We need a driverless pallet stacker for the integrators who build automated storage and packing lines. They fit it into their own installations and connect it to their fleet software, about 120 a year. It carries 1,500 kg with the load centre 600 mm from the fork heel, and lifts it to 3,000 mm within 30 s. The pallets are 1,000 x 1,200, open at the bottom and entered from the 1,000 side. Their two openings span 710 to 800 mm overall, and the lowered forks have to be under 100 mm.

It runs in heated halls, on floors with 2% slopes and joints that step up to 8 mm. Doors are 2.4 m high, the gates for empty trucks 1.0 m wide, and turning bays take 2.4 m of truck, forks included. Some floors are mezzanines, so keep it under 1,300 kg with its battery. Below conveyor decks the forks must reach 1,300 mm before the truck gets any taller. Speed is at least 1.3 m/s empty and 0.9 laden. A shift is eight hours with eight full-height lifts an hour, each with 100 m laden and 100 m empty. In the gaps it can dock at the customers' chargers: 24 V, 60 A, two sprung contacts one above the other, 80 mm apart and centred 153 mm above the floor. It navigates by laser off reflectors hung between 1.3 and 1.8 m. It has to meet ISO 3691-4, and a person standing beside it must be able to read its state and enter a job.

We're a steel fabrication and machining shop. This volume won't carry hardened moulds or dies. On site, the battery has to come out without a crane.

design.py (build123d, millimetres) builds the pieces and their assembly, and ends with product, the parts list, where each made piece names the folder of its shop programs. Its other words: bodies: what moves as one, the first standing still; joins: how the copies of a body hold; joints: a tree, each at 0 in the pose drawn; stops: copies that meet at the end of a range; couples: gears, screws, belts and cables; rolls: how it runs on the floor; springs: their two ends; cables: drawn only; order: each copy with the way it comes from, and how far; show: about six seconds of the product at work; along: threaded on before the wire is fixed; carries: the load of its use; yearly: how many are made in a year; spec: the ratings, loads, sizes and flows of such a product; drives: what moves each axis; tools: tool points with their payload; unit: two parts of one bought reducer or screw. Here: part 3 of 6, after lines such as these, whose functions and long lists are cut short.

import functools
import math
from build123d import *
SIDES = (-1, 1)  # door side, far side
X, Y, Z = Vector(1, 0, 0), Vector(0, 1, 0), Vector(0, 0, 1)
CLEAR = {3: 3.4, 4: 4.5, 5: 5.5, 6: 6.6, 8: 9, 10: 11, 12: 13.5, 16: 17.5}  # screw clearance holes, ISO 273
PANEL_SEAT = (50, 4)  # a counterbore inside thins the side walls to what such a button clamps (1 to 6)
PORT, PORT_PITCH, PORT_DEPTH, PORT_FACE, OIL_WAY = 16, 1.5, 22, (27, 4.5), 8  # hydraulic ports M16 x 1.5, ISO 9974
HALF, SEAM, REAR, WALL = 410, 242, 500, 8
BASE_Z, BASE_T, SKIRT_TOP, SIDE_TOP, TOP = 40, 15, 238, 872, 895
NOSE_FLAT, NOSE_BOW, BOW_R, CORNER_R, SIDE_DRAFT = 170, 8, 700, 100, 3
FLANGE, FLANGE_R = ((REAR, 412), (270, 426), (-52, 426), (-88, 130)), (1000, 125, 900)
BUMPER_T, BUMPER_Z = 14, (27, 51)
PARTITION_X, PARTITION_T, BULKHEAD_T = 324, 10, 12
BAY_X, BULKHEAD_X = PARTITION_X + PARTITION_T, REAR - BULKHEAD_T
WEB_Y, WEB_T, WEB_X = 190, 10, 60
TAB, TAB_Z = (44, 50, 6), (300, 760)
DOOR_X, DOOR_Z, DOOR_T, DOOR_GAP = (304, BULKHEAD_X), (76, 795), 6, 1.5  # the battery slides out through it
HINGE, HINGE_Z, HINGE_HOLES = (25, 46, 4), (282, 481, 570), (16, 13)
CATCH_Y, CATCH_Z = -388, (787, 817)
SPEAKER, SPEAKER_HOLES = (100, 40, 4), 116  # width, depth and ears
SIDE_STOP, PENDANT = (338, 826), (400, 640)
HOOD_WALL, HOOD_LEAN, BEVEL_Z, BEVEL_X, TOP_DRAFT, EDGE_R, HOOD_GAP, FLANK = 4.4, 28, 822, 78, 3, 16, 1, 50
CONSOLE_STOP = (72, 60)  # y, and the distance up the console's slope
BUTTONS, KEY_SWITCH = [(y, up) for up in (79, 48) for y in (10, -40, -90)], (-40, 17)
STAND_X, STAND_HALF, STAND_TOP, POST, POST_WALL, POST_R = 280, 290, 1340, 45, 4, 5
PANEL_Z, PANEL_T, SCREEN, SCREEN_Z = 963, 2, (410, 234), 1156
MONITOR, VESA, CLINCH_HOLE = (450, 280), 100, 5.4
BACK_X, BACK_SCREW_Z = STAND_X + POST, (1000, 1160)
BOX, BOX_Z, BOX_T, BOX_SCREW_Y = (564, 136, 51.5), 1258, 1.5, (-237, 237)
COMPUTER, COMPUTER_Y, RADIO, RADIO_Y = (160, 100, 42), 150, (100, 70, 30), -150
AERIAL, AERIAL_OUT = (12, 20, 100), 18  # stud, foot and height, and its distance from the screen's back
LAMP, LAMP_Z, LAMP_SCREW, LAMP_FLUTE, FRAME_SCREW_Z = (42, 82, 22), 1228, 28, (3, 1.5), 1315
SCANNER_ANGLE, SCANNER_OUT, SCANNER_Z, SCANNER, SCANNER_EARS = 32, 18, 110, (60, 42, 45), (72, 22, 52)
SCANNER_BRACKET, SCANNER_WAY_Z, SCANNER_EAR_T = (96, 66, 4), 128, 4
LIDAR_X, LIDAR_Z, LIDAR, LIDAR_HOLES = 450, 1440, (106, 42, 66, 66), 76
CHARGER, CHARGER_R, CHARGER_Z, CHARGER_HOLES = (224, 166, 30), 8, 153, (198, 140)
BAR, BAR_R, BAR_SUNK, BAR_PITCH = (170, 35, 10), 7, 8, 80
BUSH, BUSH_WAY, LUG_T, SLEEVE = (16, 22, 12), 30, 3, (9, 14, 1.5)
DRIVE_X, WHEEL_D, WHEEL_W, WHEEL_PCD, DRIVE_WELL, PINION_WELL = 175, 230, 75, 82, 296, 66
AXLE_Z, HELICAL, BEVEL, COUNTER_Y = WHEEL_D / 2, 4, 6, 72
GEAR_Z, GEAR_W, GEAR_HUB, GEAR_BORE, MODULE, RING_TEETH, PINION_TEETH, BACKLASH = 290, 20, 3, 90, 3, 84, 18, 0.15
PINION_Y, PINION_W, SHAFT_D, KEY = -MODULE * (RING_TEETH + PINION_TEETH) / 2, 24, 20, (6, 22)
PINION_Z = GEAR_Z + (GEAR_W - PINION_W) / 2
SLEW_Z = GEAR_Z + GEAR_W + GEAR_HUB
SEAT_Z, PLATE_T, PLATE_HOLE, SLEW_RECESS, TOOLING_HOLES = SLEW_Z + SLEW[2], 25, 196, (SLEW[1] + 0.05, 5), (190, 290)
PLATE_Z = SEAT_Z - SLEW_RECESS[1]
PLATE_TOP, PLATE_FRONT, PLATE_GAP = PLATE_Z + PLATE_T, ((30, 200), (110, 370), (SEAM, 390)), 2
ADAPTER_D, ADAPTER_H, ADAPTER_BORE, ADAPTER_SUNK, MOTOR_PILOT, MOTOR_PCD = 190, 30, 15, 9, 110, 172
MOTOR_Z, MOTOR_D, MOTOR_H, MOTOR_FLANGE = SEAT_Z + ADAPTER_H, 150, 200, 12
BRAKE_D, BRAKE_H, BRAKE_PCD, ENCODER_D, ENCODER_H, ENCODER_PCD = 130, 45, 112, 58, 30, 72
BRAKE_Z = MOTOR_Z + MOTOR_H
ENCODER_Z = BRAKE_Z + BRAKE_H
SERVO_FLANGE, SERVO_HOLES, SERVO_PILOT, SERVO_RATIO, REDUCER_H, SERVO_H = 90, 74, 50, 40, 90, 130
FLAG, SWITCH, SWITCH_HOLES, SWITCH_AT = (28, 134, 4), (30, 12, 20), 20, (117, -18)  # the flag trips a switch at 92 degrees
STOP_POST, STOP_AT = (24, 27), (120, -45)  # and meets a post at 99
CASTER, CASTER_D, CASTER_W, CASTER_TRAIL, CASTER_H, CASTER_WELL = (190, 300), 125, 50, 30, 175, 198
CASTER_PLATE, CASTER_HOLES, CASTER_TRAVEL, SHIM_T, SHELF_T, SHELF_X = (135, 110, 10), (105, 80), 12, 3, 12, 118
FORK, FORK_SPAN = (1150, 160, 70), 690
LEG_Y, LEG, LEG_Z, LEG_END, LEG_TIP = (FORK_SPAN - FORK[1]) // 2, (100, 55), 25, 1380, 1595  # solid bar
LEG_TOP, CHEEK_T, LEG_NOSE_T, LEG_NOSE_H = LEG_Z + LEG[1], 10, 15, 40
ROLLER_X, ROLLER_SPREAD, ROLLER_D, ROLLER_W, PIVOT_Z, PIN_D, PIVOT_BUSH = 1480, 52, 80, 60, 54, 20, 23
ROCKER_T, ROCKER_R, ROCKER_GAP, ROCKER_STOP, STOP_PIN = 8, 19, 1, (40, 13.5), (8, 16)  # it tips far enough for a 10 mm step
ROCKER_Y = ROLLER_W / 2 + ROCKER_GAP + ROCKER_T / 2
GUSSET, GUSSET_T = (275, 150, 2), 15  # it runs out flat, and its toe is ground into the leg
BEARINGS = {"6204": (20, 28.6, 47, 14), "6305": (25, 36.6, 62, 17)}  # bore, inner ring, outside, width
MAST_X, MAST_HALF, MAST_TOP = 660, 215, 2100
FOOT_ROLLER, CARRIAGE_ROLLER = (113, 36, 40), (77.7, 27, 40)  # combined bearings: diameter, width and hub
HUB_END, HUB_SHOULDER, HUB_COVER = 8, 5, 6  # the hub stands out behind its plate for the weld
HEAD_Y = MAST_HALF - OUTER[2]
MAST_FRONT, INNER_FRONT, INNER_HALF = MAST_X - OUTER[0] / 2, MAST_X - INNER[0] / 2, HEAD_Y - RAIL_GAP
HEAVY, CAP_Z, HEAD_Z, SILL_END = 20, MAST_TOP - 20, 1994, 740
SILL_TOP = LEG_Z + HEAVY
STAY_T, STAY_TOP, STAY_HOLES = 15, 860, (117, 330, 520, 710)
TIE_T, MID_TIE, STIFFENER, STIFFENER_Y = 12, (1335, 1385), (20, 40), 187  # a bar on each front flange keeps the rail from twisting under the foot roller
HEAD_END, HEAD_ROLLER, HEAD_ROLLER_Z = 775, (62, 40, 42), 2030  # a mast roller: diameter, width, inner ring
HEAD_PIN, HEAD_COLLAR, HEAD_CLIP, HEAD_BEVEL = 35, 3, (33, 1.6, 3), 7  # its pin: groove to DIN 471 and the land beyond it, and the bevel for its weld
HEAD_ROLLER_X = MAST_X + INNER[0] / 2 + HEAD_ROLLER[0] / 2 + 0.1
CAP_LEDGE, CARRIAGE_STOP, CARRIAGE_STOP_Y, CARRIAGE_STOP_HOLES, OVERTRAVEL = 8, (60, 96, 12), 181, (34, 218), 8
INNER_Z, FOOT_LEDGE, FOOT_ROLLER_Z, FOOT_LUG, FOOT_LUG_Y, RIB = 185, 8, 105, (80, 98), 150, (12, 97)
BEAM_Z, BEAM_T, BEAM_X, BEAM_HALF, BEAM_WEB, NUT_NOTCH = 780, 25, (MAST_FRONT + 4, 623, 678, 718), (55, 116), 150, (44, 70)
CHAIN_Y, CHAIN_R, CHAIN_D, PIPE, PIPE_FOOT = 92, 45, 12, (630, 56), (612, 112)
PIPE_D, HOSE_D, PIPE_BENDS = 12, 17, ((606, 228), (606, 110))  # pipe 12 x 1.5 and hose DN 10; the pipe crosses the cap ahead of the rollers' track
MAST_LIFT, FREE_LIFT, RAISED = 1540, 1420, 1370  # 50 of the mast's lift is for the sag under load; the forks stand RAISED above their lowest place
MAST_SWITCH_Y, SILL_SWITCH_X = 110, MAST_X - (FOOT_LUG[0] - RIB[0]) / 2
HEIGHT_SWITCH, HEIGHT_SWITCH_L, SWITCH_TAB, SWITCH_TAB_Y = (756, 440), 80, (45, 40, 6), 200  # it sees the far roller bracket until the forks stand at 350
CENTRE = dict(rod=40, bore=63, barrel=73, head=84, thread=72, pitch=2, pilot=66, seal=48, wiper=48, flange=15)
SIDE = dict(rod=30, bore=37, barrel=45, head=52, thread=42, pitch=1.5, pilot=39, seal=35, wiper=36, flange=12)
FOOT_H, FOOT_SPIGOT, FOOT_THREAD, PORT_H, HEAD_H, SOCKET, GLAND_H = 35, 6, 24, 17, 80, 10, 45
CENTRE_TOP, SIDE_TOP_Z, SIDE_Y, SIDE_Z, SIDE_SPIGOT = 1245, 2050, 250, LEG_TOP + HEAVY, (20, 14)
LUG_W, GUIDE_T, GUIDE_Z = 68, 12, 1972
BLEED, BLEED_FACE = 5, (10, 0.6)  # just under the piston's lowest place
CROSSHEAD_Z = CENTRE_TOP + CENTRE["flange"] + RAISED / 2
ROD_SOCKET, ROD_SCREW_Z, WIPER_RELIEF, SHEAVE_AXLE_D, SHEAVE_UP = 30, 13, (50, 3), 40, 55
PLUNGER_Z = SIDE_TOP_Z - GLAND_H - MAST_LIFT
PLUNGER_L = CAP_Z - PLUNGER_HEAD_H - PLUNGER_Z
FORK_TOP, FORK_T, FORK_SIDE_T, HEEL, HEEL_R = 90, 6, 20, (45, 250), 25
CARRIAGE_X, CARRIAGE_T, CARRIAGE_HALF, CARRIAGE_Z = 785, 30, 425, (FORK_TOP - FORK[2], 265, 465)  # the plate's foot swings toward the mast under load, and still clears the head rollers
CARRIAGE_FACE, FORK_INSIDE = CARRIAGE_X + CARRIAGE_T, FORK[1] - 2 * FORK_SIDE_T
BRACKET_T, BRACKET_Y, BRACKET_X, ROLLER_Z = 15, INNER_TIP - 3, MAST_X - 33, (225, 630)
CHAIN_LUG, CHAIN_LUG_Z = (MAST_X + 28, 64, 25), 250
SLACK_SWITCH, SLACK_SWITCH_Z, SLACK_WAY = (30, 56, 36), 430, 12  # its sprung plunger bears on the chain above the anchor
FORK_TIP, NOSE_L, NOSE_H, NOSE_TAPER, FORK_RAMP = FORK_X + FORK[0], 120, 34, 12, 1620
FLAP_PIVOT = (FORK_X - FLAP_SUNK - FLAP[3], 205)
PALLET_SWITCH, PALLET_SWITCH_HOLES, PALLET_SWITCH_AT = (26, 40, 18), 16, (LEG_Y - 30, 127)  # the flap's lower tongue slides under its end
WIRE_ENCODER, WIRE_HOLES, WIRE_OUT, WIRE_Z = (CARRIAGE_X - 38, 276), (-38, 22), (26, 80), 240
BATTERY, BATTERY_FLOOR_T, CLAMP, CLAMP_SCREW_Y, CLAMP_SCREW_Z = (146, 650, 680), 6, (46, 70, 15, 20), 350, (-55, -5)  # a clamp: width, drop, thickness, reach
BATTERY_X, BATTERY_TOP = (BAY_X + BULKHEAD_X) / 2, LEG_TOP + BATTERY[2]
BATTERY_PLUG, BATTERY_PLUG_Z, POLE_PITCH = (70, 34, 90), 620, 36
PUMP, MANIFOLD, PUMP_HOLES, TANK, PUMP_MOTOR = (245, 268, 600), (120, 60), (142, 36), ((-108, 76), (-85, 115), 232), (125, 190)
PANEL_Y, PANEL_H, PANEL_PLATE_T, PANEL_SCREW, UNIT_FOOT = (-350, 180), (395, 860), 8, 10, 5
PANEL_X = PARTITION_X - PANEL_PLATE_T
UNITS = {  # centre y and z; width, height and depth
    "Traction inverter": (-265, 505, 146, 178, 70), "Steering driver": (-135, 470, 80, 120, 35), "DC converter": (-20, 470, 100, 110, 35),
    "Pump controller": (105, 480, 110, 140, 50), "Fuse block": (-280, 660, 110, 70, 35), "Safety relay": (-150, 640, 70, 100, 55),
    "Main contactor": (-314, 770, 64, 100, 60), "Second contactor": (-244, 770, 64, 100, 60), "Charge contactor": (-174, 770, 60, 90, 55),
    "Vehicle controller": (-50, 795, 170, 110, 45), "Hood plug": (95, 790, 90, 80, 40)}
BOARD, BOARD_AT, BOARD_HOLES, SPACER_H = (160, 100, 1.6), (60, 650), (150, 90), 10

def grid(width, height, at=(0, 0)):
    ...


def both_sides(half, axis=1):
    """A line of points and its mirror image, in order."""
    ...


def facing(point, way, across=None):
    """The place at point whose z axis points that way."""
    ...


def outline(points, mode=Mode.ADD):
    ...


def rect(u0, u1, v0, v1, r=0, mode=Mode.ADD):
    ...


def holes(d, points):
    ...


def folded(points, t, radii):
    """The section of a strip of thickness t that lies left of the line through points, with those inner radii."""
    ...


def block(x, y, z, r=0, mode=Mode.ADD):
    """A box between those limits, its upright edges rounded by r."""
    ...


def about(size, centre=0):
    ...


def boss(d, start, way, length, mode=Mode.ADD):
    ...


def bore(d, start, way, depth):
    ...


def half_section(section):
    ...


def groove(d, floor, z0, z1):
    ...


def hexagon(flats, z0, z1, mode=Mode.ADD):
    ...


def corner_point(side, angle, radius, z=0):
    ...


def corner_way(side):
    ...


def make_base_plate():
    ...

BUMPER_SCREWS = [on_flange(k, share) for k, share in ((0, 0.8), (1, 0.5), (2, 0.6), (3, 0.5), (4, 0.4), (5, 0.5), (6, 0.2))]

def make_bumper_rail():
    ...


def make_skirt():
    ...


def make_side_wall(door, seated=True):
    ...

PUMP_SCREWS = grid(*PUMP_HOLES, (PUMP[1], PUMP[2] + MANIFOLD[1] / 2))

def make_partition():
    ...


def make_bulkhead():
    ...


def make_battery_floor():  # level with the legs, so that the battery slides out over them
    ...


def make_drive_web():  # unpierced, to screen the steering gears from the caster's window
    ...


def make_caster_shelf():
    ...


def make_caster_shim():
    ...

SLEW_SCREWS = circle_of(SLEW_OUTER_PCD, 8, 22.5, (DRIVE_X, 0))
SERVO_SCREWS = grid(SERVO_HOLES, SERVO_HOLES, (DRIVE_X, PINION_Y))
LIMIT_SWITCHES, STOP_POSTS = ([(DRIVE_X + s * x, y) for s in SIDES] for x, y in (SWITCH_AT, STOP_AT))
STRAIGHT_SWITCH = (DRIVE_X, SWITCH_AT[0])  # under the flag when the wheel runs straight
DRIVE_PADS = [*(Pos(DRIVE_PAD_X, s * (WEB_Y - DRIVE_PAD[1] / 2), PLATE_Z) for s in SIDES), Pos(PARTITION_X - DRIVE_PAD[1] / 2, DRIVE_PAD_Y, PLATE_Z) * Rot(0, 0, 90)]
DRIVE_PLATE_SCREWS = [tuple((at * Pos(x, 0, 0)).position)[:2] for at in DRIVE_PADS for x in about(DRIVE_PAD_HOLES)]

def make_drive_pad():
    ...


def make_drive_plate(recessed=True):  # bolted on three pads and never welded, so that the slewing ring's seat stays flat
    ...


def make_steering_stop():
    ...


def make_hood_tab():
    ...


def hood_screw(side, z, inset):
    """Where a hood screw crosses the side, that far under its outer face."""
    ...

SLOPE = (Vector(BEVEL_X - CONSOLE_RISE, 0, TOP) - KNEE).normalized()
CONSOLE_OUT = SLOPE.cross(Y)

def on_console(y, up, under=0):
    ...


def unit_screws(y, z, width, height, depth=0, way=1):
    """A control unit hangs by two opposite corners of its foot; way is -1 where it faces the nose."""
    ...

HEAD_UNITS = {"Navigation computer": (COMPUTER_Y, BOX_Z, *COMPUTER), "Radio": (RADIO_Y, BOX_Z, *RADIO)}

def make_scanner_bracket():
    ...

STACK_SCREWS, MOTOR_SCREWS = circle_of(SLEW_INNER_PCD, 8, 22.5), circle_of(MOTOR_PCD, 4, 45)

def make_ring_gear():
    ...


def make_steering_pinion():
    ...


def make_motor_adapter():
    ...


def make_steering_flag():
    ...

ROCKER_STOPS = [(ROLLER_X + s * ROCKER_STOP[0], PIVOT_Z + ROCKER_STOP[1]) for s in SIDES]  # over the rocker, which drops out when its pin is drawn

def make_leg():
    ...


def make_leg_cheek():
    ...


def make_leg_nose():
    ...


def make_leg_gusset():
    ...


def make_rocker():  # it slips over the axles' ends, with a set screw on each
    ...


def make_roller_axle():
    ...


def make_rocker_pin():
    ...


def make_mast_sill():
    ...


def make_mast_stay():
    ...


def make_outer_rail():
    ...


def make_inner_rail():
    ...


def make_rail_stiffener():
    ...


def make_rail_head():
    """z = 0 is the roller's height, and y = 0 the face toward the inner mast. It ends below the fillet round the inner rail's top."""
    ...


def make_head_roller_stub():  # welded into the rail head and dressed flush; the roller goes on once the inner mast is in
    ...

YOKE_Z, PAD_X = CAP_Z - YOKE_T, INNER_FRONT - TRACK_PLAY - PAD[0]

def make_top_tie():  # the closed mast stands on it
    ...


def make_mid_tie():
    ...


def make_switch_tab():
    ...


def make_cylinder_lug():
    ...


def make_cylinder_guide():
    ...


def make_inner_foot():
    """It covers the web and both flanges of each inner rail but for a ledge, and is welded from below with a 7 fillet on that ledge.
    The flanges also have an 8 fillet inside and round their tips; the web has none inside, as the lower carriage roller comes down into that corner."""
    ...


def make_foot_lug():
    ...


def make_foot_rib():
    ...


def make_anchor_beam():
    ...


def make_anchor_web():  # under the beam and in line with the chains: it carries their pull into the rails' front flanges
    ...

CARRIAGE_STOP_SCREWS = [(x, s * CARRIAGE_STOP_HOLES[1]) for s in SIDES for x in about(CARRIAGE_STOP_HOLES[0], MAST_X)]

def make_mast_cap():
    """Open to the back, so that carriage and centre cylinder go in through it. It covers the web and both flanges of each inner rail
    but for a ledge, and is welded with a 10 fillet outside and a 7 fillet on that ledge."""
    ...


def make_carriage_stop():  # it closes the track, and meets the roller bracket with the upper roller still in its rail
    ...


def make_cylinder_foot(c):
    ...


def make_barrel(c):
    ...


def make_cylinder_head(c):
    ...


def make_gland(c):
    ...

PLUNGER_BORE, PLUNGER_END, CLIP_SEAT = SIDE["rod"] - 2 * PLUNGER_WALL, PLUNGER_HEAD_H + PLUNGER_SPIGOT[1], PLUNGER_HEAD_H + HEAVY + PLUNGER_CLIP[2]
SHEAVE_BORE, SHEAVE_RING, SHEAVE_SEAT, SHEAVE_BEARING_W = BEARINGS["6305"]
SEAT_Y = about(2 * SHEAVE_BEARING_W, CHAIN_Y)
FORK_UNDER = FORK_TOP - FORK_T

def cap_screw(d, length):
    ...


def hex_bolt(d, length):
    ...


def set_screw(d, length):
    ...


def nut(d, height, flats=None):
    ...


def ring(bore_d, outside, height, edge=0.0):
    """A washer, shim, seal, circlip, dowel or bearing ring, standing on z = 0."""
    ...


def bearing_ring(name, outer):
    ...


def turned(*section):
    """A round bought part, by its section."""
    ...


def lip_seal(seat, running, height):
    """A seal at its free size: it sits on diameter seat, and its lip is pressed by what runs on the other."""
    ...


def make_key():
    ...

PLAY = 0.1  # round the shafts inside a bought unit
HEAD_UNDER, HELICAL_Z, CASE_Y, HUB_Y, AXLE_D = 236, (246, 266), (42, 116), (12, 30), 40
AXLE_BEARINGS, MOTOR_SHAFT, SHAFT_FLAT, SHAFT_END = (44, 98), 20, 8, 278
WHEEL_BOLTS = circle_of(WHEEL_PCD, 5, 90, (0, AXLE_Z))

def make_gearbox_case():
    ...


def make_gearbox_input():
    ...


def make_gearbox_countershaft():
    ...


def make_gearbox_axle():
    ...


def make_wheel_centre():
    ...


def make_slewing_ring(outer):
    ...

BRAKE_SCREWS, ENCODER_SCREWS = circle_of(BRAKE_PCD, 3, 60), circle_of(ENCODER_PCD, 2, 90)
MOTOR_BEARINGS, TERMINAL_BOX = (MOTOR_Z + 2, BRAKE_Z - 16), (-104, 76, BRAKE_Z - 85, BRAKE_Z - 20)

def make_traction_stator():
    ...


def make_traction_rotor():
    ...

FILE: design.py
def make_brake_body():
    with BuildPart() as body:
        revolve(half_section([(26, 0), (BRAKE_D, 0), (BRAKE_D, BRAKE_H, 2), (26, BRAKE_H), (26, 14), (98, 14), (98, 4), (26, 4)]), Axis.Z)
        for x, y in BRAKE_SCREWS:
            bore(CLEAR[6], (x, y, 0), Z, BRAKE_H)
        for x, y in ENCODER_SCREWS:
            bore(4, (x, y, BRAKE_H), -Z, 10)
    return body.part


def make_brake_disc():
    with BuildPart() as disc:
        with BuildSketch(Plane.XY.offset(4 + PLAY)):
            Circle(MOTOR_SHAFT / 2)
            rect(SHAFT_FLAT, MOTOR_SHAFT, *about(MOTOR_SHAFT), mode=Mode.SUBTRACT)
        boss(98 - 2 * PLAY, (0, 0, 4 + PLAY), Z, 10 - 2 * PLAY)
        extrude(amount=10, mode=Mode.SUBTRACT)
    return disc.part


def make_encoder_body():
    with BuildPart() as body:
        with BuildSketch():
            SlotOverall(ENCODER_PCD + 12, 16, rotation=90)
            holes(CLEAR[4], ENCODER_SCREWS)
        extrude(amount=3)
        boss(ENCODER_D, (0, 0, 0), Z, ENCODER_H)
        bore(12, (0, 0, 0), Z, 22)
        bore(40 + PLAY, (0, 0, 4), Z, 12 + 2 * PLAY)
    return body.part


def make_encoder_hub():
    with BuildPart() as hub:
        with BuildSketch():
            Circle(MOTOR_SHAFT / 4)
            rect(SHAFT_FLAT / 2, MOTOR_SHAFT, *about(MOTOR_SHAFT), mode=Mode.SUBTRACT)
        boss(40, (0, 0, 0), Z, 12)
        extrude(amount=12, mode=Mode.SUBTRACT)
    return hub.part


def make_steering_reducer():
    with BuildPart() as case:
        with BuildSketch():
            RectangleRounded(SERVO_FLANGE, SERVO_FLANGE, 6)
            holes(CLEAR[6], grid(SERVO_HOLES, SERVO_HOLES))
        extrude(amount=10)
        revolve(half_section([(0, -36), (SERVO_PILOT, -36, 1), (SERVO_PILOT, 0), (80, 0), (80, REDUCER_H, 2), (0, REDUCER_H)]), Axis.Z)
        bore(28 + PLAY, (0, 0, -36), Z, 60)
        bore(62, (0, 0, 16), Z, 50 + 2 * PLAY)
        bore(14 + PLAY, (0, 0, 60), Z, REDUCER_H)
    return case.part


def make_steering_output():
    end = PINION_Z - PLATE_TOP
    with BuildPart() as shaft:
        revolve(half_section([(0, end + 0.5), (SHAFT_D - 0.01, end + 0.5, 0.6), (SHAFT_D - 0.01, end + PINION_W), (28, end + PINION_W), (28, 16 + PLAY), (60, 16 + PLAY), (60, 66 + PLAY), (15, 66 + PLAY), (15, 45), (0, 45)]), Axis.Z)
        bore(6, (0, 0, end), Z, 18)
        with BuildSketch(Plane.YZ.offset(SHAFT_D / 2 - 3.5)):
            with Locations((0, end + PINION_W / 2)):
                SlotOverall(KEY[1], KEY[0], rotation=90)
        extrude(amount=KEY[0], mode=Mode.SUBTRACT)
    return shaft.part


def make_steering_stator():
    with BuildPart() as stator:
        block(about(60), about(60), (REDUCER_H, REDUCER_H + SERVO_H - 28), 8)
        boss(54, (0, 0, REDUCER_H), Z, SERVO_H)  # absolute encoder
        bore(14 + PLAY, (0, 0, REDUCER_H), Z, SERVO_H - 10)
        bore(33, (0, 0, REDUCER_H + 15), Z, 70 + 2 * PLAY)
    return stator.part


STEERING_ROTOR = ((0, 46), (14, 46), (14, REDUCER_H + 15 + PLAY), (32, REDUCER_H + 15 + PLAY), (32, REDUCER_H + 85 + PLAY), (14, REDUCER_H + 85 + PLAY), (14, REDUCER_H + SERVO_H - 12), (0, REDUCER_H + SERVO_H - 12))
SWIVEL_Z = CASTER_H - CASTER_PLATE[2] - 14


def make_caster_plate():
    with BuildPart() as plate:
        with BuildSketch(Plane.XY.offset(CASTER_H)):
            RectangleRounded(*CASTER_PLATE[:2], 10)
            holes(CLEAR[10], grid(*CASTER_HOLES))
        extrude(amount=-CASTER_PLATE[2])
        revolve(half_section([(0, SWIVEL_Z + 2), (70, SWIVEL_Z + 2), (70, SWIVEL_Z + 8), (50, SWIVEL_Z + 8), (50, CASTER_H), (0, CASTER_H)]), Axis.Z)
    return plate.part


def make_caster_fork():
    half, axle, crown = CASTER_W / 2 + 2, (-CASTER_TRAIL, CASTER_D / 2), CASTER_D + CASTER_TRAVEL + 2
    with BuildPart() as fork:
        with BuildSketch(Plane.XZ):
            outline([(40, crown + 6), (-44, crown + 6), (axle[0] - 18, axle[1] - 18, 15), (axle[0] + 12, axle[1] - 18, 15)])
        extrude(amount=half + 6, both=True)
        block(about(200), about(2 * half), (0, crown), mode=Mode.SUBTRACT)
        boss(84, (0, 0, crown), Z, SWIVEL_Z + 13 - crown)
        bore(70 + PLAY, (0, 0, SWIVEL_Z + 2 - PLAY), Z, 6 + 2 * PLAY)
        bore(50 + PLAY, (0, 0, SWIVEL_Z + 2), Z, 14)
        boss(20, (axle[0], -half - 9, axle[1]), Y, 2 * half + 18)
        block((30, 66), about(2 * half), (crown, crown + 6), 8)
        boss(28, (50, 0, crown), -Z, 55)  # spring
        block((36, 66), about(2 * half), (crown - 61, crown - 55), 4)
        for y in (-half - 4, half):
            block((-20, 50), (y, y + 4), (crown - 71, crown - 55))
    return fork.part


def load_roller_section():
    _, _, seat, width = BEARINGS["6204"]
    end = [(40, ROLLER_W / 2 - width), (seat - 0.012, ROLLER_W / 2 - width), (seat - 0.012, ROLLER_W / 2, 0.5), (ROLLER_D, ROLLER_W / 2, 2)]
    return end + [(p[0], -p[1], *p[2:]) for p in end[::-1]]


def roller_stub(roller):
    """The hub of a combined bearing, which passes its plate at full diameter and is welded behind it; z = 0 is the plate's face."""
    _, width, hub = roller
    end = HUB_SHOULDER + width - HUB_COVER
    return turned((0, -BRACKET_T - HUB_END), (hub, -BRACKET_T - HUB_END, 1), *groove(hub, hub + 8, 0, HUB_SHOULDER - PLAY), (hub, end, 0.5), (hub / 2, end), (hub / 2, end - HUB_COVER), (0, end - HUB_COVER))


def roller_ring(roller):
    d, width, hub = roller
    end = HUB_SHOULDER + width
    return turned((hub + PLAY, HUB_SHOULDER, 0.5), (d, HUB_SHOULDER, 1), (d, end, 1), (hub + 8 + PLAY, end), (hub + 8 + PLAY, end - HUB_COVER - PLAY), (hub + PLAY, end - HUB_COVER - PLAY))


def roller_cover(roller, reach):
    """It is screwed on the hub's end, keeps the ring on, and carries the side roller, which ends at reach."""
    _, width, hub = roller
    seat = HUB_SHOULDER + width - HUB_COVER
    return turned((0, seat - HUB_COVER + 1), (hub / 2, seat - HUB_COVER + 1, 0.5), (hub / 2, seat), (hub + 8, seat), (hub + 8, seat + HUB_COVER), (hub, seat + HUB_COVER), (hub, reach, 1), (0, reach))


def head_roller_ring(outer):
    d, width, race = HEAD_ROLLER
    inside = [(HEAD_PIN, width, 0.5), (HEAD_PIN, 0, 0.5), (race, 0), *groove(race, race + 6, 3, width - 3), (race, width)]
    outside = [(race + PLAY, 0.5), (d, 0.5, 1), (d, width - 0.5, 1), (race + PLAY, width - 0.5), *groove(race + PLAY, race + 6 + PLAY, width - 3 + PLAY, 3 - PLAY)]
    return turned(*(outside if outer else inside))


ANCHOR_H = 84  # from the nut's seat to the top of the clevis: 125 pitches of chain fit, and each anchor takes up 26


def make_chain_anchor():
    with BuildPart() as anchor:
        boss(12, (0, 0, -20), Z, ANCHOR_H)
        block(about(14), about(22), (ANCHOR_H - 22, ANCHOR_H), 2)
        boss(5, (0, -13, ANCHOR_H - 7), Y, 26)
    return anchor.part

@functools.cache
def fitting(branch=False):
    """An M16 x 1.5 stud fitting with its hose nut along z, and a second one toward x on a branch."""
    with BuildPart() as part:
        boss(PORT, (0, 0, 0), -Z, 12)
        hexagon(22, 0, 24)
        boss(17, (0, 0, 0), Z, 38)
        if branch:
            boss(17, (0, 0, 13), X, 32)
            bore(OIL_WAY, (0, 0, 13), X, 32)
        bore(OIL_WAY, (0, 0, -12), Z, 50)
    return part.part


@functools.cache
def elbow(stud, neck):
    with BuildPart() as part:
        boss(PORT, (0, 0, 0), -Z, stud)
        hexagon(24, 0, neck + 10)
        boss(16, (0, 0, neck), X, 28)
        bore(OIL_WAY, (0, 0, neck), X, 28)
        bore(OIL_WAY, (0, 0, -stud), Z, stud + neck + 5)
    return part.part


GAUGE_PORT = Vector(-70, 40, MANIFOLD[1] / 2)


def make_pump_manifold():
    back = PARTITION_X - PUMP[0]
    with BuildPart() as manifold:
        block((-70, back), about(MANIFOLD[0]), (0, MANIFOLD[1]), 3)
        block((back - 10, back), about(PUMP_HOLES[0] + 20), (0, MANIFOLD[1]))
        boss(36, (-70, 0, MANIFOLD[1] / 2), -X, 55)  # lowering valve
        boss(22, (-70, -40, MANIFOLD[1] / 2), -X, 25)  # relief valve
        block(about(70), about(80), (-80, 0), 15)  # gear pump
        boss(16, (0, 0, -80), -Z, 100)
        boss(60, (0, 0, -180), -Z, 25)  # suction filter
        bore(PORT, (0, MANIFOLD[0] / 2, MANIFOLD[1] / 2), -Y, PORT_DEPTH)
        bore(PORT, GAUGE_PORT, X, PORT_DEPTH)
        for y, z in PUMP_SCREWS:
            bore(CLEAR[8], (back, y - PUMP[1], z - PUMP[2]), -X, 10)
    return manifold.part


def make_pump_tank():  # 7 litres; the cylinders take 4.4
    with BuildPart() as tank:
        block(*TANK[:2], (-TANK[2], 0), 25)
        block(*((low + 3, high - 3) for low, high in TANK[:2]), (3 - TANK[2], -3), 22, Mode.SUBTRACT)
        block(about(90), about(100), (-4, 0), 20, Mode.SUBTRACT)
        boss(36, (-80, 85, 0), Z, 22)  # filler and breather
    return tank.part


PUMP_POSTS = [Vector(PUMP[0] + x, PUMP[1] - PUMP_MOTOR[0] / 2 - 12, PUMP[2] + MANIFOLD[1] + 110) for x in (-15, 15)]


def make_pump_motor():
    with BuildPart() as motor:
        revolve(half_section([(0, MANIFOLD[1]), (PUMP_MOTOR[0], MANIFOLD[1], 3), (PUMP_MOTOR[0], MANIFOLD[1] + PUMP_MOTOR[1], 8), (0, MANIFOLD[1] + PUMP_MOTOR[1])]), Axis.Z)
        for post in PUMP_POSTS:
            boss(14, post - Vector(PUMP), Y, 20)
    return motor.part


PLUG_AT = Vector(BATTERY_X, -(BATTERY[1] + BATTERY_PLUG[1]) / 2, BATTERY_PLUG_Z)


def make_battery():
    depth, width, height = BATTERY
    with BuildPart() as battery:
        block(about(depth), about(width), (0, height), 4)
        with BuildSketch(Plane.XY.offset(height)):
            with GridLocations(0, (width - 14) / 12, 1, 12) as cells:
                Rectangle(depth - 30, 48)
        extrude(amount=4)
        with BuildSketch(Plane.XY.offset(height)):
            with Locations(*cells.local_locations):
                Circle(11)
        extrude(amount=16)
        socket = BATTERY_PLUG_Z - LEG_TOP
        block(about(BATTERY_PLUG[0]), about(BATTERY_PLUG[1], PLUG_AT.Y), (socket - BATTERY_PLUG[2], socket))
        block(about(BATTERY_PLUG[0] - 10), about(BATTERY_PLUG[1] - 10, PLUG_AT.Y), (socket - 30, socket), 3, Mode.SUBTRACT)
    return battery.part


def make_battery_plug():
    width, depth, height = BATTERY_PLUG
    with BuildPart() as plug:
        block(about(width), about(depth - 2), (0, height), 4)
        block(about(width - 10), about(depth - 10), (-30, 0), 3)
        block(about(width - 10), (-depth / 2 - 30, 0), (height - 24, height - 10), 8)  # pull handle
        block(about(width - 24), (-depth / 2 - 22, 1 - depth / 2), (0, height), 4, Mode.SUBTRACT)
    return plug.part


@functools.cache
def control_unit(width, height, depth, screw=5):
    """A boxed controller on its foot, with the plugs on its face."""
    with BuildPart() as unit:
        with BuildSketch():
            RectangleRounded(width, height, 4)
            holes(CLEAR[screw], unit_screws(0, 0, width, height))
        extrude(amount=UNIT_FOOT)
        block(about(width - 2), about(height - 26), (0, depth - 8), 5)
        block(about(width - 12), about(min(height - 34, 70)), (0, depth), 3)
    return unit.part


def make_limit_switch():
    with BuildPart() as switch:
        with BuildSketch():
            RectangleRounded(*SWITCH[:2], 2)
        extrude(amount=SWITCH[2])
        with Locations(*((s * SWITCH_HOLES / 2, 0, SWITCH[2]) for s in SIDES)):
            CounterBoreHole(CLEAR[4] / 2, 3.75, 8)
    return switch.part


def make_pallet_switch():
    width, length, height = PALLET_SWITCH
    with BuildPart() as switch:
        block(about(width), about(length), (0, height), 2)
        with Locations(*((x, 0, height) for x in about(PALLET_SWITCH_HOLES))):
            CounterBoreHole(CLEAR[4] / 2, 3.75, 6)
    return switch.part


def make_slack_switch():
    (width, length, height), reach = SLACK_SWITCH, CARRIAGE_X - MAST_X - CHAIN_R - CHAIN_D / 2
    with BuildPart() as switch:
        with BuildSketch():
            RectangleRounded(width, length, 3)
            holes(CLEAR[4], [(0, y) for y in about(length - 12)])
        extrude(amount=UNIT_FOOT)
        block(about(width), about(length - 24), (0, height), 3)
        boss(10, (0, 0, height), Z, reach - height - 4)
        block(about(width), about(20), (reach - 4, reach), 3)
    return switch.part


def make_wire_encoder():
    with BuildPart() as encoder:
        block((WIRE_HOLES[0] - 8, 30), about(36), (0, 4), 3)
        block(about(36), about(36), (0, 30), 3)
        boss(56, (2, -18, 48), Y, 36)
        boss(8, (WIRE_OUT[0], 0, 50), Z, WIRE_OUT[1] - 50)
        for y in about(WIRE_HOLES[1]):
            bore(CLEAR[4], (WIRE_HOLES[0], y, 0), Z, 4)
    return encoder.part


def make_speaker():
    width, depth, ear = SPEAKER
    with BuildPart() as speaker:
        with BuildSketch():
            SlotOverall(SPEAKER_HOLES + 16, 16, rotation=90)
            holes(CLEAR[4], [(0, y) for y in about(SPEAKER_HOLES)])
        extrude(amount=ear)
        block(about(width), about(width), (0, depth), 10)
        bore(width - 10, (0, 0, 0), Z, 6)
    return speaker.part


def make_door_catch():
    with BuildPart() as catch:
        block((-30, 0), about(20), about(46), 2)
        block((-30, -8), (DOOR_T - HALF - CATCH_Y, 0), (-23, DOOR_Z[1] - DOOR_GAP - sum(CATCH_Z) / 2))
        for z in about(CATCH_Z[1] - CATCH_Z[0]):
            bore(4, (0, 0, z), -X, 12)
    return catch.part


def make_hinge_leaf(way):
    """A leaf of a stainless butt hinge about z: the frame's (-1) with the pin, or the door's (1)."""
    width, height, t = HINGE
    knuckles = [about(height / 3 - PLAY)] if way > 0 else [(-height / 2, -height / 6 - PLAY), (height / 6 + PLAY, height / 2)]
    with BuildPart() as leaf:
        block(sorted((way * (t + 0.3), way * width)), (0, t), about(height))
        for low, high in knuckles:
            block(sorted((0, way * 2 * t)), (0, t), (low, high))
            boss(2 * t, (0, 0, low), Z, high - low)
        boss(t + PLAY * (way > 0), (0, 0, -height / 2), Z, height, Mode.SUBTRACT if way > 0 else Mode.ADD)
        with Locations(*(facing((way * HINGE_HOLES[0], 0, s * HINGE_HOLES[1]), -Y) for s in SIDES)):
            CounterSinkHole(CLEAR[5] / 2, 5.6, t, 90)
    return leaf.part


def make_bumper():
    with BuildPart() as bumper:
        with BuildSketch(Plane.XY.offset(BUMPER_Z[0])):
            folded(both_sides(FLANGE)[::-1], BUMPER_T, FLANGE_R + FLANGE_R[::-1])
        extrude(amount=BUMPER_Z[1] - BUMPER_Z[0])
        rim = [e for e in bumper.edges() if e.length > 2 * BUMPER_Z[1] and abs(e.center().Z - BUMPER_Z[0]) < 0.01]
        chamfer(rim, 5)
        for at in BUMPER_SCREWS:
            bore(4, at.origin, -at.z_dir, 9)
    return bumper.part


def make_scanner_base():
    """z points out from the bracket, y up from the top of the base."""
    size, height, _ = SCANNER
    with BuildPart() as base:
        with BuildSketch():
            rect(*about(size), -height, 22, 3)
            rect(*about(SCANNER_EARS[0] + 12), 3, 19, 3)
            holes(CLEAR[4], grid(*SCANNER_EARS[:2])[1::2])
        extrude(amount=SCANNER_EAR_T)
        with BuildSketch(Plane.XZ):
            rect(*about(size), 1, size + 1, 10)
        extrude(amount=height)
    return base.part


def make_lidar_base():
    size, height = LIDAR[:2]
    with BuildPart() as base:
        block(about(size), about(size), (0, height), 14)
        chamfer(base.edges().group_by(Axis.Z)[-1], 8)
        for x, y in grid(LIDAR_HOLES, LIDAR_HOLES):
            bore(5, (x, y, 0), Z, 10)
    return base.part


def make_monitor():
    with BuildPart() as monitor:
        block(about(VESA + 20), about(VESA + 20), (0, 10), 4)
        block(about(MONITOR[0]), about(MONITOR[1]), (8, POST - PANEL_T - 0.5), 4)
        block(about(SCREEN[0]), about(SCREEN[1]), (8, POST - 0.5), 2)
        for x, y in grid(VESA, VESA):
            bore(4, (x, y, 0), Z, 10)
    return monitor.part


def make_side_lamp():
    with BuildPart() as lamp:
        block(about(LAMP[0]), about(LAMP[1]), (0, LAMP[2]), 7)
        fillet(lamp.edges().group_by(Axis.Z)[-1], 4)
        for y in about(LAMP[1] / 3):  # the lens is in three ribs
            with BuildSketch(Plane.XZ.offset(-y)):
                rect(*about(2 * LAMP[0]), 4, 2 * LAMP[2])
                rect(*about(LAMP[0] - 2 * LAMP_FLUTE[1]), 0, LAMP[2] - LAMP_FLUTE[1], 3, Mode.SUBTRACT)
            extrude(amount=LAMP_FLUTE[0] / 2, both=True, mode=Mode.SUBTRACT)
        with Locations(*((0, s * LAMP_SCREW, LAMP[2]) for s in SIDES)):
            CounterBoreHole(CLEAR[4] / 2, 4, LAMP[2] - 6)
    return lamp.part


def make_key_switch():
    with BuildPart() as switch:
        revolve(half_section(PUSH_BUTTON), Axis.Z)
        block(about(2), about(16), (0, 24), 0.5)
    return switch.part


def make_bleed_plug():
    with BuildPart() as plug:
        revolve(half_section([(0, -12), (PORT, -12, 1), (PORT, 0), (22, 0), (22, 5, 1), (0, 5)]), Axis.Z)
        hexagon(8, -3, 5, Mode.SUBTRACT)
    return plug.part


def make_cable_lug():
    with BuildPart() as lug:
        with BuildSketch():
            rect(-10, 18, -9, 9, 4)
            holes(8.4, [(0, 0)])
        extrude(amount=LUG_T)
        boss(11, (14, 0, 5.5), X, 20)
    return lug.part


BUTTON_NECK, BLOCK_H = 14, 32
STOP_BUTTON = ((0, -BUTTON_NECK), (22, -BUTTON_NECK, 0.6), (22, 0), (30, 0), (30, 8), (22, 8), (22, 16), (42, 16, 1), (42, 25), (34, 30), (16, 33), (0, 33))
PUSH_BUTTON = ((0, -BUTTON_NECK), (22, -BUTTON_NECK, 0.6), (22, 0), (29, 0), (29, 7, 1.5), (22, 7), (22, 11, 1), (0, 11))
CONTACT_BLOCK = ((22, 0), (30, 0), (30, BLOCK_H, 1), (0, BLOCK_H), (0, BUTTON_NECK), (22, BUTTON_NECK))
TIP_SENSOR = ((0, -48), (14, -48), (14, -40), (18, -40), (18, 0, 0.5), (0, 0))
HEIGHT_SENSOR = ((0, -HEIGHT_SWITCH_L), (18, -HEIGHT_SWITCH_L, 0.5), (18, 0, 0.5), (0, 0))
BLOCK_SLEEVE = ((CLEAR[6], 0), (SLEEVE[0], 0, 0.4), *((d, CHARGER[2] - BAR_SUNK + z) for d, z in ((SLEEVE[0], 0), (SLEEVE[1], 0), SLEEVE[1:], (CLEAR[6], SLEEVE[2]))))
WIRE_PIN = ((0, -12), (6, -12, 0.6), (6, 0), (10, 0), (10, 18, 1), (0, 18))
BLEED_SCREW = ((0, -4), (BLEED, -4, 0.5), (BLEED, 0), (9, 0), (9, 6, 0.5), (0, 6))
TRANSDUCER = ((0, -12), (PORT, -12, 1), (PORT, 0), (22, 0), (22, 45, 1), (12, 45), (12, 55), (0, 55))
AERIAL_STUB = ((0, -10), (AERIAL[0], -10, 0.6), (AERIAL[0], 0), (AERIAL[1], 0), (AERIAL[1], 12, 2), (12, 12), (9, AERIAL[2], 2), (0, AERIAL[2]))
SCANNER_HEAD = ((0, 0), (54, 0), (54, 12), (48, SCANNER[2], 3), (0, SCANNER[2]))
LIDAR_HEAD = ((0, 0), (LIDAR[2] - 10, 0), (LIDAR[2], LIDAR[3] - 8), (LIDAR[2], LIDAR[3], 2), (0, LIDAR[3]))
TYRE = ((186, -WHEEL_W / 2), (WHEEL_D, -WHEEL_W / 2, 6), (WHEEL_D, WHEEL_W / 2, 6), (186, WHEEL_W / 2))


# Places


def lying(points, z, way=Z):
    return [facing((x, y, z), way) for x, y in points]


def upright(points, x, way=X):
    return [facing((x, y, z), way) for y, z in points]


def flipped(side):
    return Rot(90 - 90 * side, 0, 0)


def on_face(x, y, z, way):
    """A flat unit on an upright plate: its z along way, its y up."""
    return facing((x, y, z), way, Z.cross(way))


DRIVE, UP = Pos(DRIVE_X, 0, 0), Pos(0, 0, RAISED)
WHEEL = facing((DRIVE_X, 0, AXLE_Z), Y, X)
SERVO = Pos(DRIVE_X, PINION_Y, PLATE_TOP)
CASTERS = [Pos(CASTER[0], s * CASTER[1], 0) for s in SIDES]
ROLLERS = [facing((ROLLER_X + k * ROLLER_SPREAD, s * LEG_Y, ROLLER_D / 2), Y) for s in SIDES for k in SIDES]
ROLLER_ENDS = [at * flipped(k) * Pos(0, 0, ROLLER_W / 2) for at in ROLLERS for k in SIDES]
CHEEK_Y = [s * LEG_Y + k * (LEG[0] - CHEEK_T) / 2 for s in SIDES for k in SIDES]
FORK_SIDE_Y = [s * LEG_Y + k * (FORK[1] - FORK_SIDE_T) / 2 for s in SIDES for k in SIDES]
SCANNERS = [on_face(*corner_point(s, SCANNER_ANGLE, CORNER_R + SCANNER_OUT, SCANNER_Z + SCANNER[1]), corner_way(s)) for s in SIDES]
CHARGING = on_face(0, 0, CHARGER_Z, -X)
BARS = [CHARGING * Pos(0, s * BAR_PITCH / 2, 0) for s in SIDES]
HINGES = [Pos(DOOR_X[0], -HALF - HINGE[2], z) for z in HINGE_Z]
LAMPS = [on_face(STAND_X + POST / 2, s * STAND_HALF, LAMP_Z, Y * s) for s in SIDES]
STOPS = [*(facing((SIDE_STOP[0], s * HALF, SIDE_STOP[1]), Y * s) for s in SIDES), facing(on_console(*CONSOLE_STOP), CONSOLE_OUT)]
PUSHES, KEY_AT = [facing(on_console(*p), CONSOLE_OUT) for p in BUTTONS], facing(on_console(*KEY_SWITCH), CONSOLE_OUT, SLOPE)
SOCKET_AT = facing((PENDANT[0], HALF, PENDANT[1]), Y)
BLOCKS = [at * Pos(0, 0, -t) * Rot(180, 0, 0) for at, t in zip([SOCKET_AT, *STOPS, *PUSHES, KEY_AT], [WALL - PANEL_SEAT[1]] * 3 + [HOOD_WALL] * 8)]
SWITCHES = [*(Pos(x, y, PLATE_TOP) for x, y in LIMIT_SWITCHES), Pos(SILL_SWITCH_X, 0, SILL_TOP) * Rot(0, 0, 90), Pos(MAST_FRONT - TIE_T / 2, MAST_SWITCH_Y, MID_TIE[1]) * Rot(0, 0, 90)]
STRAIGHT_AT, HEIGHT_AT = Pos(*STRAIGHT_SWITCH, PLATE_TOP), Vector(HEIGHT_SWITCH[0], BRACKET_Y + 5, HEIGHT_SWITCH[1])
FOOT_ROLLERS = [facing((MAST_X, s * (FOOT_LUG_Y + BRACKET_T / 2), FOOT_ROLLER_Z), Y * s) for s in SIDES]
CARRIAGE_ROLLERS = [facing((MAST_X, s * BRACKET_Y, RAISED + z), Y * s) for s in SIDES for z in ROLLER_Z]
HEAD_ROLLERS = [facing((HEAD_ROLLER_X, s * HEAD_Y, HEAD_ROLLER_Z), -Y * s) for s in SIDES]
PLUNGER_TOP, PIPE_WAY = PLUNGER_Z + PLUNGER_L + PLUNGER_END, (Vector(PIPE_BENDS[0]) - Vector(MAST_X, SIDE_Y)).normalized()
AERIAL_AT = Vector(BACK_X + PANEL_T + AERIAL_OUT, RADIO_Y, BOX_Z + BOX[1] / 2)
PORT_WAY = (Vector(PIPE_FOOT) - Vector(MAST_X, 0)).normalized()
CENTRE_AXIS, SIDE_AXES = Pos(MAST_X, 0, 0), [Pos(MAST_X, s * SIDE_Y, 0) for s in SIDES]
CENTRE_HEAD, SIDE_HEADS = CENTRE_AXIS * Pos(0, 0, CENTRE_TOP), [at * Pos(0, 0, SIDE_TOP_Z) for at in SIDE_AXES]
PLUNGER_HEADS = [at * Pos(0, 0, PLUNGER_Z + PLUNGER_L) for at in SIDE_AXES]
CENTRE_PORT = Vector(MAST_X, 0, INNER_Z + PORT_H) + PORT_WAY * (CENTRE["barrel"] / 2 - PORT_FACE[1])
SIDE_PORTS = [Vector(MAST_X - SIDE["barrel"] / 2 + PORT_FACE[1], s * SIDE_Y, SIDE_Z + PORT_H) for s in SIDES]
PUMP_PORT = Vector(PUMP) + Vector(0, MANIFOLD[0] / 2, MANIFOLD[1] / 2)
SHEAVE_Z = CROSSHEAD_Z + SHEAVE_UP
SHEAVES = [facing((MAST_X, 0, SHEAVE_Z), Y * s) for s in SIDES]
SHEAVE_BEARINGS = [at * Pos(0, 0, SEAT_Y[0] + k * SHEAVE_BEARING_W) for at in SHEAVES for k in (0, 1)]
ANCHORS = [Pos(MAST_X + k * CHAIN_R, s * CHAIN_Y, z) for k, z in zip(SIDES, (BEAM_Z, RAISED + CHAIN_LUG_Z)) for s in SIDES]
PALLET_SWITCHES = [on_face(CARRIAGE_FACE, s * PALLET_SWITCH_AT[0], RAISED + PALLET_SWITCH_AT[1], X) for s in SIDES]
NOSE_Z = RAISED + FORK_UNDER - NOSE_H / 2
FLAPS = [Vector(FLAP_PIVOT[0], s * LEG_Y, RAISED + FLAP_PIVOT[1]) for s in SIDES]
IO_BOARD = on_face(PANEL_X - SPACER_H, *BOARD_AT, -X)
SIDE_PLAY = 0.3  # to the rail's web, set by the side rollers' eccentrics and by the thrust screws
THRUST_Y = INNER_HALF + SIDE_PLAY

if __name__ == "__main__":
    side_foot, side_barrel, side_head, side_gland = make_cylinder_foot(SIDE), make_barrel(SIDE), make_cylinder_head(SIDE), make_gland(SIDE)
    unit = {name: on_face(PANEL_X, y, z, -X) * control_unit(*size) for name, (y, z, *size) in UNITS.items()}
    unit |= {name: on_face(BACK_X + PANEL_T, y, z, X) * control_unit(*size, 4) for name, (y, z, *size) in HEAD_UNITS.items()}
    assembly = Compound(children=[
        Pos(0, 0, BASE_Z) * make_base_plate(),  # Base plate-1
        Location() * make_bumper_rail(),  # Bumper rail-1
        Location() * make_skirt(),  # Skirt-1
        Pos(0, WALL / 2 - HALF, 0) * make_side_wall(True),  # Door wall-1
        Pos(0, HALF - WALL / 2, 0) * make_side_wall(False),  # Far wall-1
        Pos(PARTITION_X, 0, 0) * make_partition(),  # Partition-1
        Pos(BULKHEAD_X, 0, 0) * make_bulkhead(),  # Bulkhead-1
        Pos(0, 0, LEG_TOP - BATTERY_FLOOR_T) * make_battery_floor(),  # Battery floor-1
        *[Pos(0, s * (WEB_Y + WEB_T / 2), 0) * make_drive_web() for s in SIDES],  # Drive web
        *[Pos(0, 0, CASTER_H + SHIM_T + SHELF_T / 2) * flipped(s) * make_caster_shelf() for s in SIDES],  # Caster shelf
        *[at * make_drive_pad() for at in DRIVE_PADS],  # Drive pad
        *[hood_screw(s, z, HOOD_WALL).location * make_hood_tab() for s in SIDES for z in TAB_Z],  # Hood tab
        *[at * make_scanner_bracket() for at in SCANNERS],  # Scanner bracket
        *[Pos(BAY_X, s * LEG_Y, LEG_Z + LEG[1] / 2) * make_leg() for s in SIDES],  # Leg
        *[Pos(0, y, 0) * make_leg_cheek() for y in CHEEK_Y],  # Leg cheek
        *[Pos(LEG_TIP - LEG_NOSE_T, s * LEG_Y, 0) * make_leg_nose() for s in SIDES],  # Leg nose
        *[Pos(REAR, s * (LEG_Y + (LEG[0] - GUSSET_T) / 2), LEG_TOP) * make_leg_gusset() for s in SIDES],  # Leg gusset
        Pos(0, 0, LEG_Z) * make_mast_sill(),  # Mast sill-1
        *[Pos(0, s * (MAST_HALF - STAY_T / 2), 0) * make_mast_stay() for s in SIDES],  # Mast stay
        *[Pos(MAST_X, s * MAST_HALF, SILL_TOP) * Rot(0, 0, 90 + 90 * s) * make_outer_rail() for s in SIDES],  # Outer rail
        *[Pos(0, s * HEAD_Y, HEAD_ROLLER_Z) * flipped(s) * make_rail_head() for s in SIDES],  # Rail head
        *[at * make_head_roller_stub() for at in HEAD_ROLLERS],  # Head roller stub
        Pos(0, 0, YOKE_Z) * make_top_tie(),  # Top tie-1
        Pos(MAST_FRONT - TIE_T, 0, 0) * make_mid_tie(),  # Mid tie-1
        *[Pos(MAST_FRONT - STIFFENER[0] / 2, s * STIFFENER_Y, MID_TIE[1]) * make_rail_stiffener() for s in SIDES],  # Rail stiffener
        Pos(0, SWITCH_TAB_Y, HEIGHT_SWITCH[1]) * make_switch_tab(),  # Switch tab-1
        *[Pos(MAST_X, s * SIDE_Y, LEG_TOP) * Rot(0, 0, 90 - 90 * s) * make_cylinder_lug() for s in SIDES],  # Cylinder lug
        *[Pos(MAST_X, s * SIDE_Y, GUIDE_Z) * Rot(0, 0, 90 - 90 * s) * make_cylinder_guide() for s in SIDES],  # Cylinder guide
        # Running gear
        *[Pos(ROLLER_X, s * LEG_Y + k * ROCKER_Y, PIVOT_Z) * make_rocker() for s in SIDES for k in SIDES],  # Rocker
        *[facing((ROLLER_X, s * LEG_Y + k * ROCKER_Y - ROCKER_T / 2, PIVOT_Z), Y) * ring(PIN_D + 0.04, PIVOT_BUSH, ROCKER_T, 0.3) for s in SIDES for k in SIDES],  # Rocker bush
        *[at * make_roller_axle() for at in ROLLERS],  # Roller axle
        *[facing((ROLLER_X + n * (ROLLER_SPREAD + PIN_D / 2 + 8), s * LEG_Y + k * ROCKER_Y, ROLLER_D / 2), X * n) * set_screw(4, 8) for s in SIDES for k in SIDES for n in SIDES],  # Axle set screw
        *[at * turned(*load_roller_section()) for at in ROLLERS],  # Load roller
        *[at * Rot(180, 0, 0) * bearing_ring("6204", True) for at in ROLLER_ENDS],  # Roller bearing outer
        *[at * Rot(180, 0, 0) * bearing_ring("6204", False) for at in ROLLER_ENDS],  # Roller bearing inner
        *[at * ring(PIN_D + 0.1, 28, ROCKER_GAP) for at in ROLLER_ENDS],  # Roller shim
        *[facing((ROLLER_X, s * LEG_Y, PIVOT_Z), Y) * make_rocker_pin() for s in SIDES],  # Rocker pin
        *[Pos(ROLLER_X, y, LEG_TOP) * set_screw(5, 16) for y in CHEEK_Y],  # Pin set screw
        *[facing((x, s * LEG_Y + k * LEG[0] / 2, z), -Y * k) * ring(5, *STOP_PIN, 0.5) for s in SIDES for k in SIDES for x, z in ROCKER_STOPS],  # Rocker stop
        *[at * Pos(0, 0, CASTER_H) * make_caster_shim() for at in CASTERS],  # Caster shim
        *[at * make_caster_plate() for at in CASTERS],  # Caster plate
        *[at * make_caster_fork() for at in CASTERS],  # Caster fork
        *[at * facing((-CASTER_TRAIL, -CASTER_W / 2, CASTER_D / 2), Y) * ring(20 + PLAY, CASTER_D, CASTER_W, 3) for at in CASTERS],  # Caster wheel
        *[at * p * cap_screw(10, 25) for at in CASTERS for p in lying(grid(*CASTER_HOLES), CASTER_H - CASTER_PLATE[2], -Z)],  # Caster screw
        # Steered drive wheel
        Pos(0, 0, PLATE_Z) * make_drive_plate(),  # Drive plate-1
        *[at * cap_screw(12, 45) for at in lying(DRIVE_PLATE_SCREWS, PLATE_TOP)],  # Drive plate screw
        *[at * make_steering_stop() for at in lying(STOP_POSTS, PLATE_TOP)],  # Steering stop
        *[at * cap_screw(12, 45) for at in lying(STOP_POSTS, PLATE_TOP + STOP_POST[1])],  # Steering stop screw
        DRIVE * make_gearbox_case(),  # Gearbox case-1
        DRIVE * make_gearbox_input(),  # Gearbox input-1
        DRIVE * make_gearbox_countershaft(),  # Gearbox countershaft-1
        DRIVE * make_gearbox_axle(),  # Gearbox axle-1
        *[WHEEL * Pos(0, 0, y) * ring(AXLE_D + PLAY, 68, 15) for y in AXLE_BEARINGS],  # Axle bearing
        WHEEL * Pos(0, 0, HUB_Y[1] + 3) * lip_seal(68, AXLE_D, 7),  # Axle seal-1
        WHEEL * make_wheel_centre(),  # Wheel centre-1
        WHEEL * turned(*TYRE),  # Drive tyre-1
        *[facing((DRIVE_X + x, -2, z), -Y) * hex_bolt(12, 30) for x, z in WHEEL_BOLTS],  # Wheel bolt

        DRIVE * Pos(0, 0, GEAR_Z) * make_ring_gear(),  # Ring gear-1
        DRIVE * Pos(0, 0, SLEW_Z) * make_slewing_ring(False),  # Slewing ring inner-1
        DRIVE * Pos(0, 0, SLEW_Z) * make_slewing_ring(True),  # Slewing ring outer-1
        DRIVE * Pos(0, 0, SEAT_Z) * make_motor_adapter(),  # Motor adapter-1
        *[DRIVE * at * cap_screw(8, 90) for at in lying(STACK_SCREWS, MOTOR_Z - ADAPTER_SUNK)],  # Stack screw
        *[at * cap_screw(8, 40) for at in lying(SLEW_SCREWS, PLATE_TOP)],  # Slewing screw
        DRIVE * make_traction_stator(),  # Traction stator-1
        DRIVE * make_traction_rotor(),  # Traction rotor-1
        *[DRIVE * Pos(0, 0, z) * ring(MOTOR_SHAFT + PLAY, 47, 14) for z in MOTOR_BEARINGS],  # Motor bearing
        DRIVE * Pos(0, 0, MOTOR_Z + MOTOR_FLANGE) * make_steering_flag(),  # Steering flag-1
        *[DRIVE * Pos(x, y, MOTOR_Z + MOTOR_FLANGE + FLAG[2] * (y > 0)) * cap_screw(8, 30) for x, y in MOTOR_SCREWS],  # Motor screw
        DRIVE * Pos(0, 0, BRAKE_Z) * make_brake_body(),  # Brake body-1
        DRIVE * Pos(0, 0, BRAKE_Z) * make_brake_disc(),  # Brake disc-1
        *[DRIVE * at * cap_screw(6, 55) for at in lying(BRAKE_SCREWS, ENCODER_Z)],  # Brake screw
        DRIVE * Pos(0, 0, ENCODER_Z) * make_encoder_body(),  # Encoder body-1
        DRIVE * Pos(0, 0, ENCODER_Z + 4 + PLAY) * make_encoder_hub(),  # Encoder hub-1
        *[DRIVE * at * cap_screw(4, 10) for at in lying(ENCODER_SCREWS, ENCODER_Z + 3)],  # Encoder screw
        SERVO * make_steering_reducer(),  # Steering reducer-1
        SERVO * make_steering_output(),  # Steering output-1
        SERVO * make_steering_stator(),  # Steering stator-1
        SERVO * turned(*STEERING_ROTOR),  # Steering rotor-1
        *[at * cap_screw(6, 25) for at in lying(SERVO_SCREWS, PLATE_TOP + 10)],  # Servo screw
        Pos(DRIVE_X + SHAFT_D / 2 - 3.5, PINION_Y, PINION_Z + PINION_W / 2) * make_key(),  # Pinion key-1
        Pos(DRIVE_X, PINION_Y, PINION_Z) * make_steering_pinion(),  # Steering pinion-1
        facing((DRIVE_X, PINION_Y, PINION_Z), -Z) * ring(CLEAR[6], 26, 3),  # Pinion washer-1
        facing((DRIVE_X, PINION_Y, PINION_Z - 3), -Z) * cap_screw(6, 16),  # Pinion screw-1
        *[at * make_limit_switch() for at in SWITCHES],  # Limit switch
        STRAIGHT_AT * make_limit_switch(),  # Straight switch-1
        *[at * Pos(x, 0, SWITCH[2] - 8) * cap_screw(4, 20) for at in (*SWITCHES, STRAIGHT_AT) for x in about(SWITCH_HOLES)],  # Switch screw
        facing(HEIGHT_AT, -Y) * turned(*HEIGHT_SENSOR),  # Height switch-1
        *[facing((HEIGHT_AT.X, SWITCH_TAB_Y + s * SWITCH_TAB[2] / 2, HEIGHT_AT.Z), Y * s) * nut(18, 4, 24) for s in SIDES],  # Height switch nut
        # Inner mast
        Pos(MAST_X, 0, INNER_Z - HEAVY) * make_inner_foot(),  # Inner foot-1
        *[Pos(MAST_X, s * INNER_HALF, INNER_Z) * Rot(0, 0, 90 + 90 * s) * make_inner_rail() for s in SIDES],  # Inner rail
        *[Pos(MAST_X, s * FOOT_LUG_Y, FOOT_ROLLER_Z) * make_foot_lug() for s in SIDES],  # Foot lug
        *[Pos(MAST_X + s * (FOOT_LUG[0] - RIB[0]) / 2, 0, INNER_Z - HEAVY) * make_foot_rib() for s in SIDES],  # Foot rib
        Pos(0, 0, BEAM_Z) * make_anchor_beam(),  # Anchor beam-1
        Pos(INNER_FRONT, 0, BEAM_Z) * make_anchor_web(),  # Anchor web-1
        Pos(0, 0, CAP_Z) * make_mast_cap(),  # Mast cap-1
        *[Pos(MAST_X, s * CARRIAGE_STOP_Y, MAST_TOP) * Rot(0, 0, 90 - 90 * s) * make_carriage_stop() for s in SIDES],  # Carriage stop
        *[at * cap_screw(10, 30) for at in lying(CARRIAGE_STOP_SCREWS, MAST_TOP + CARRIAGE_STOP[2])],  # Carriage stop screw
        *[at * roller_stub(FOOT_ROLLER) for at in FOOT_ROLLERS],  # Foot roller stub
        *[at * roller_ring(FOOT_ROLLER) for at in FOOT_ROLLERS],  # Foot roller
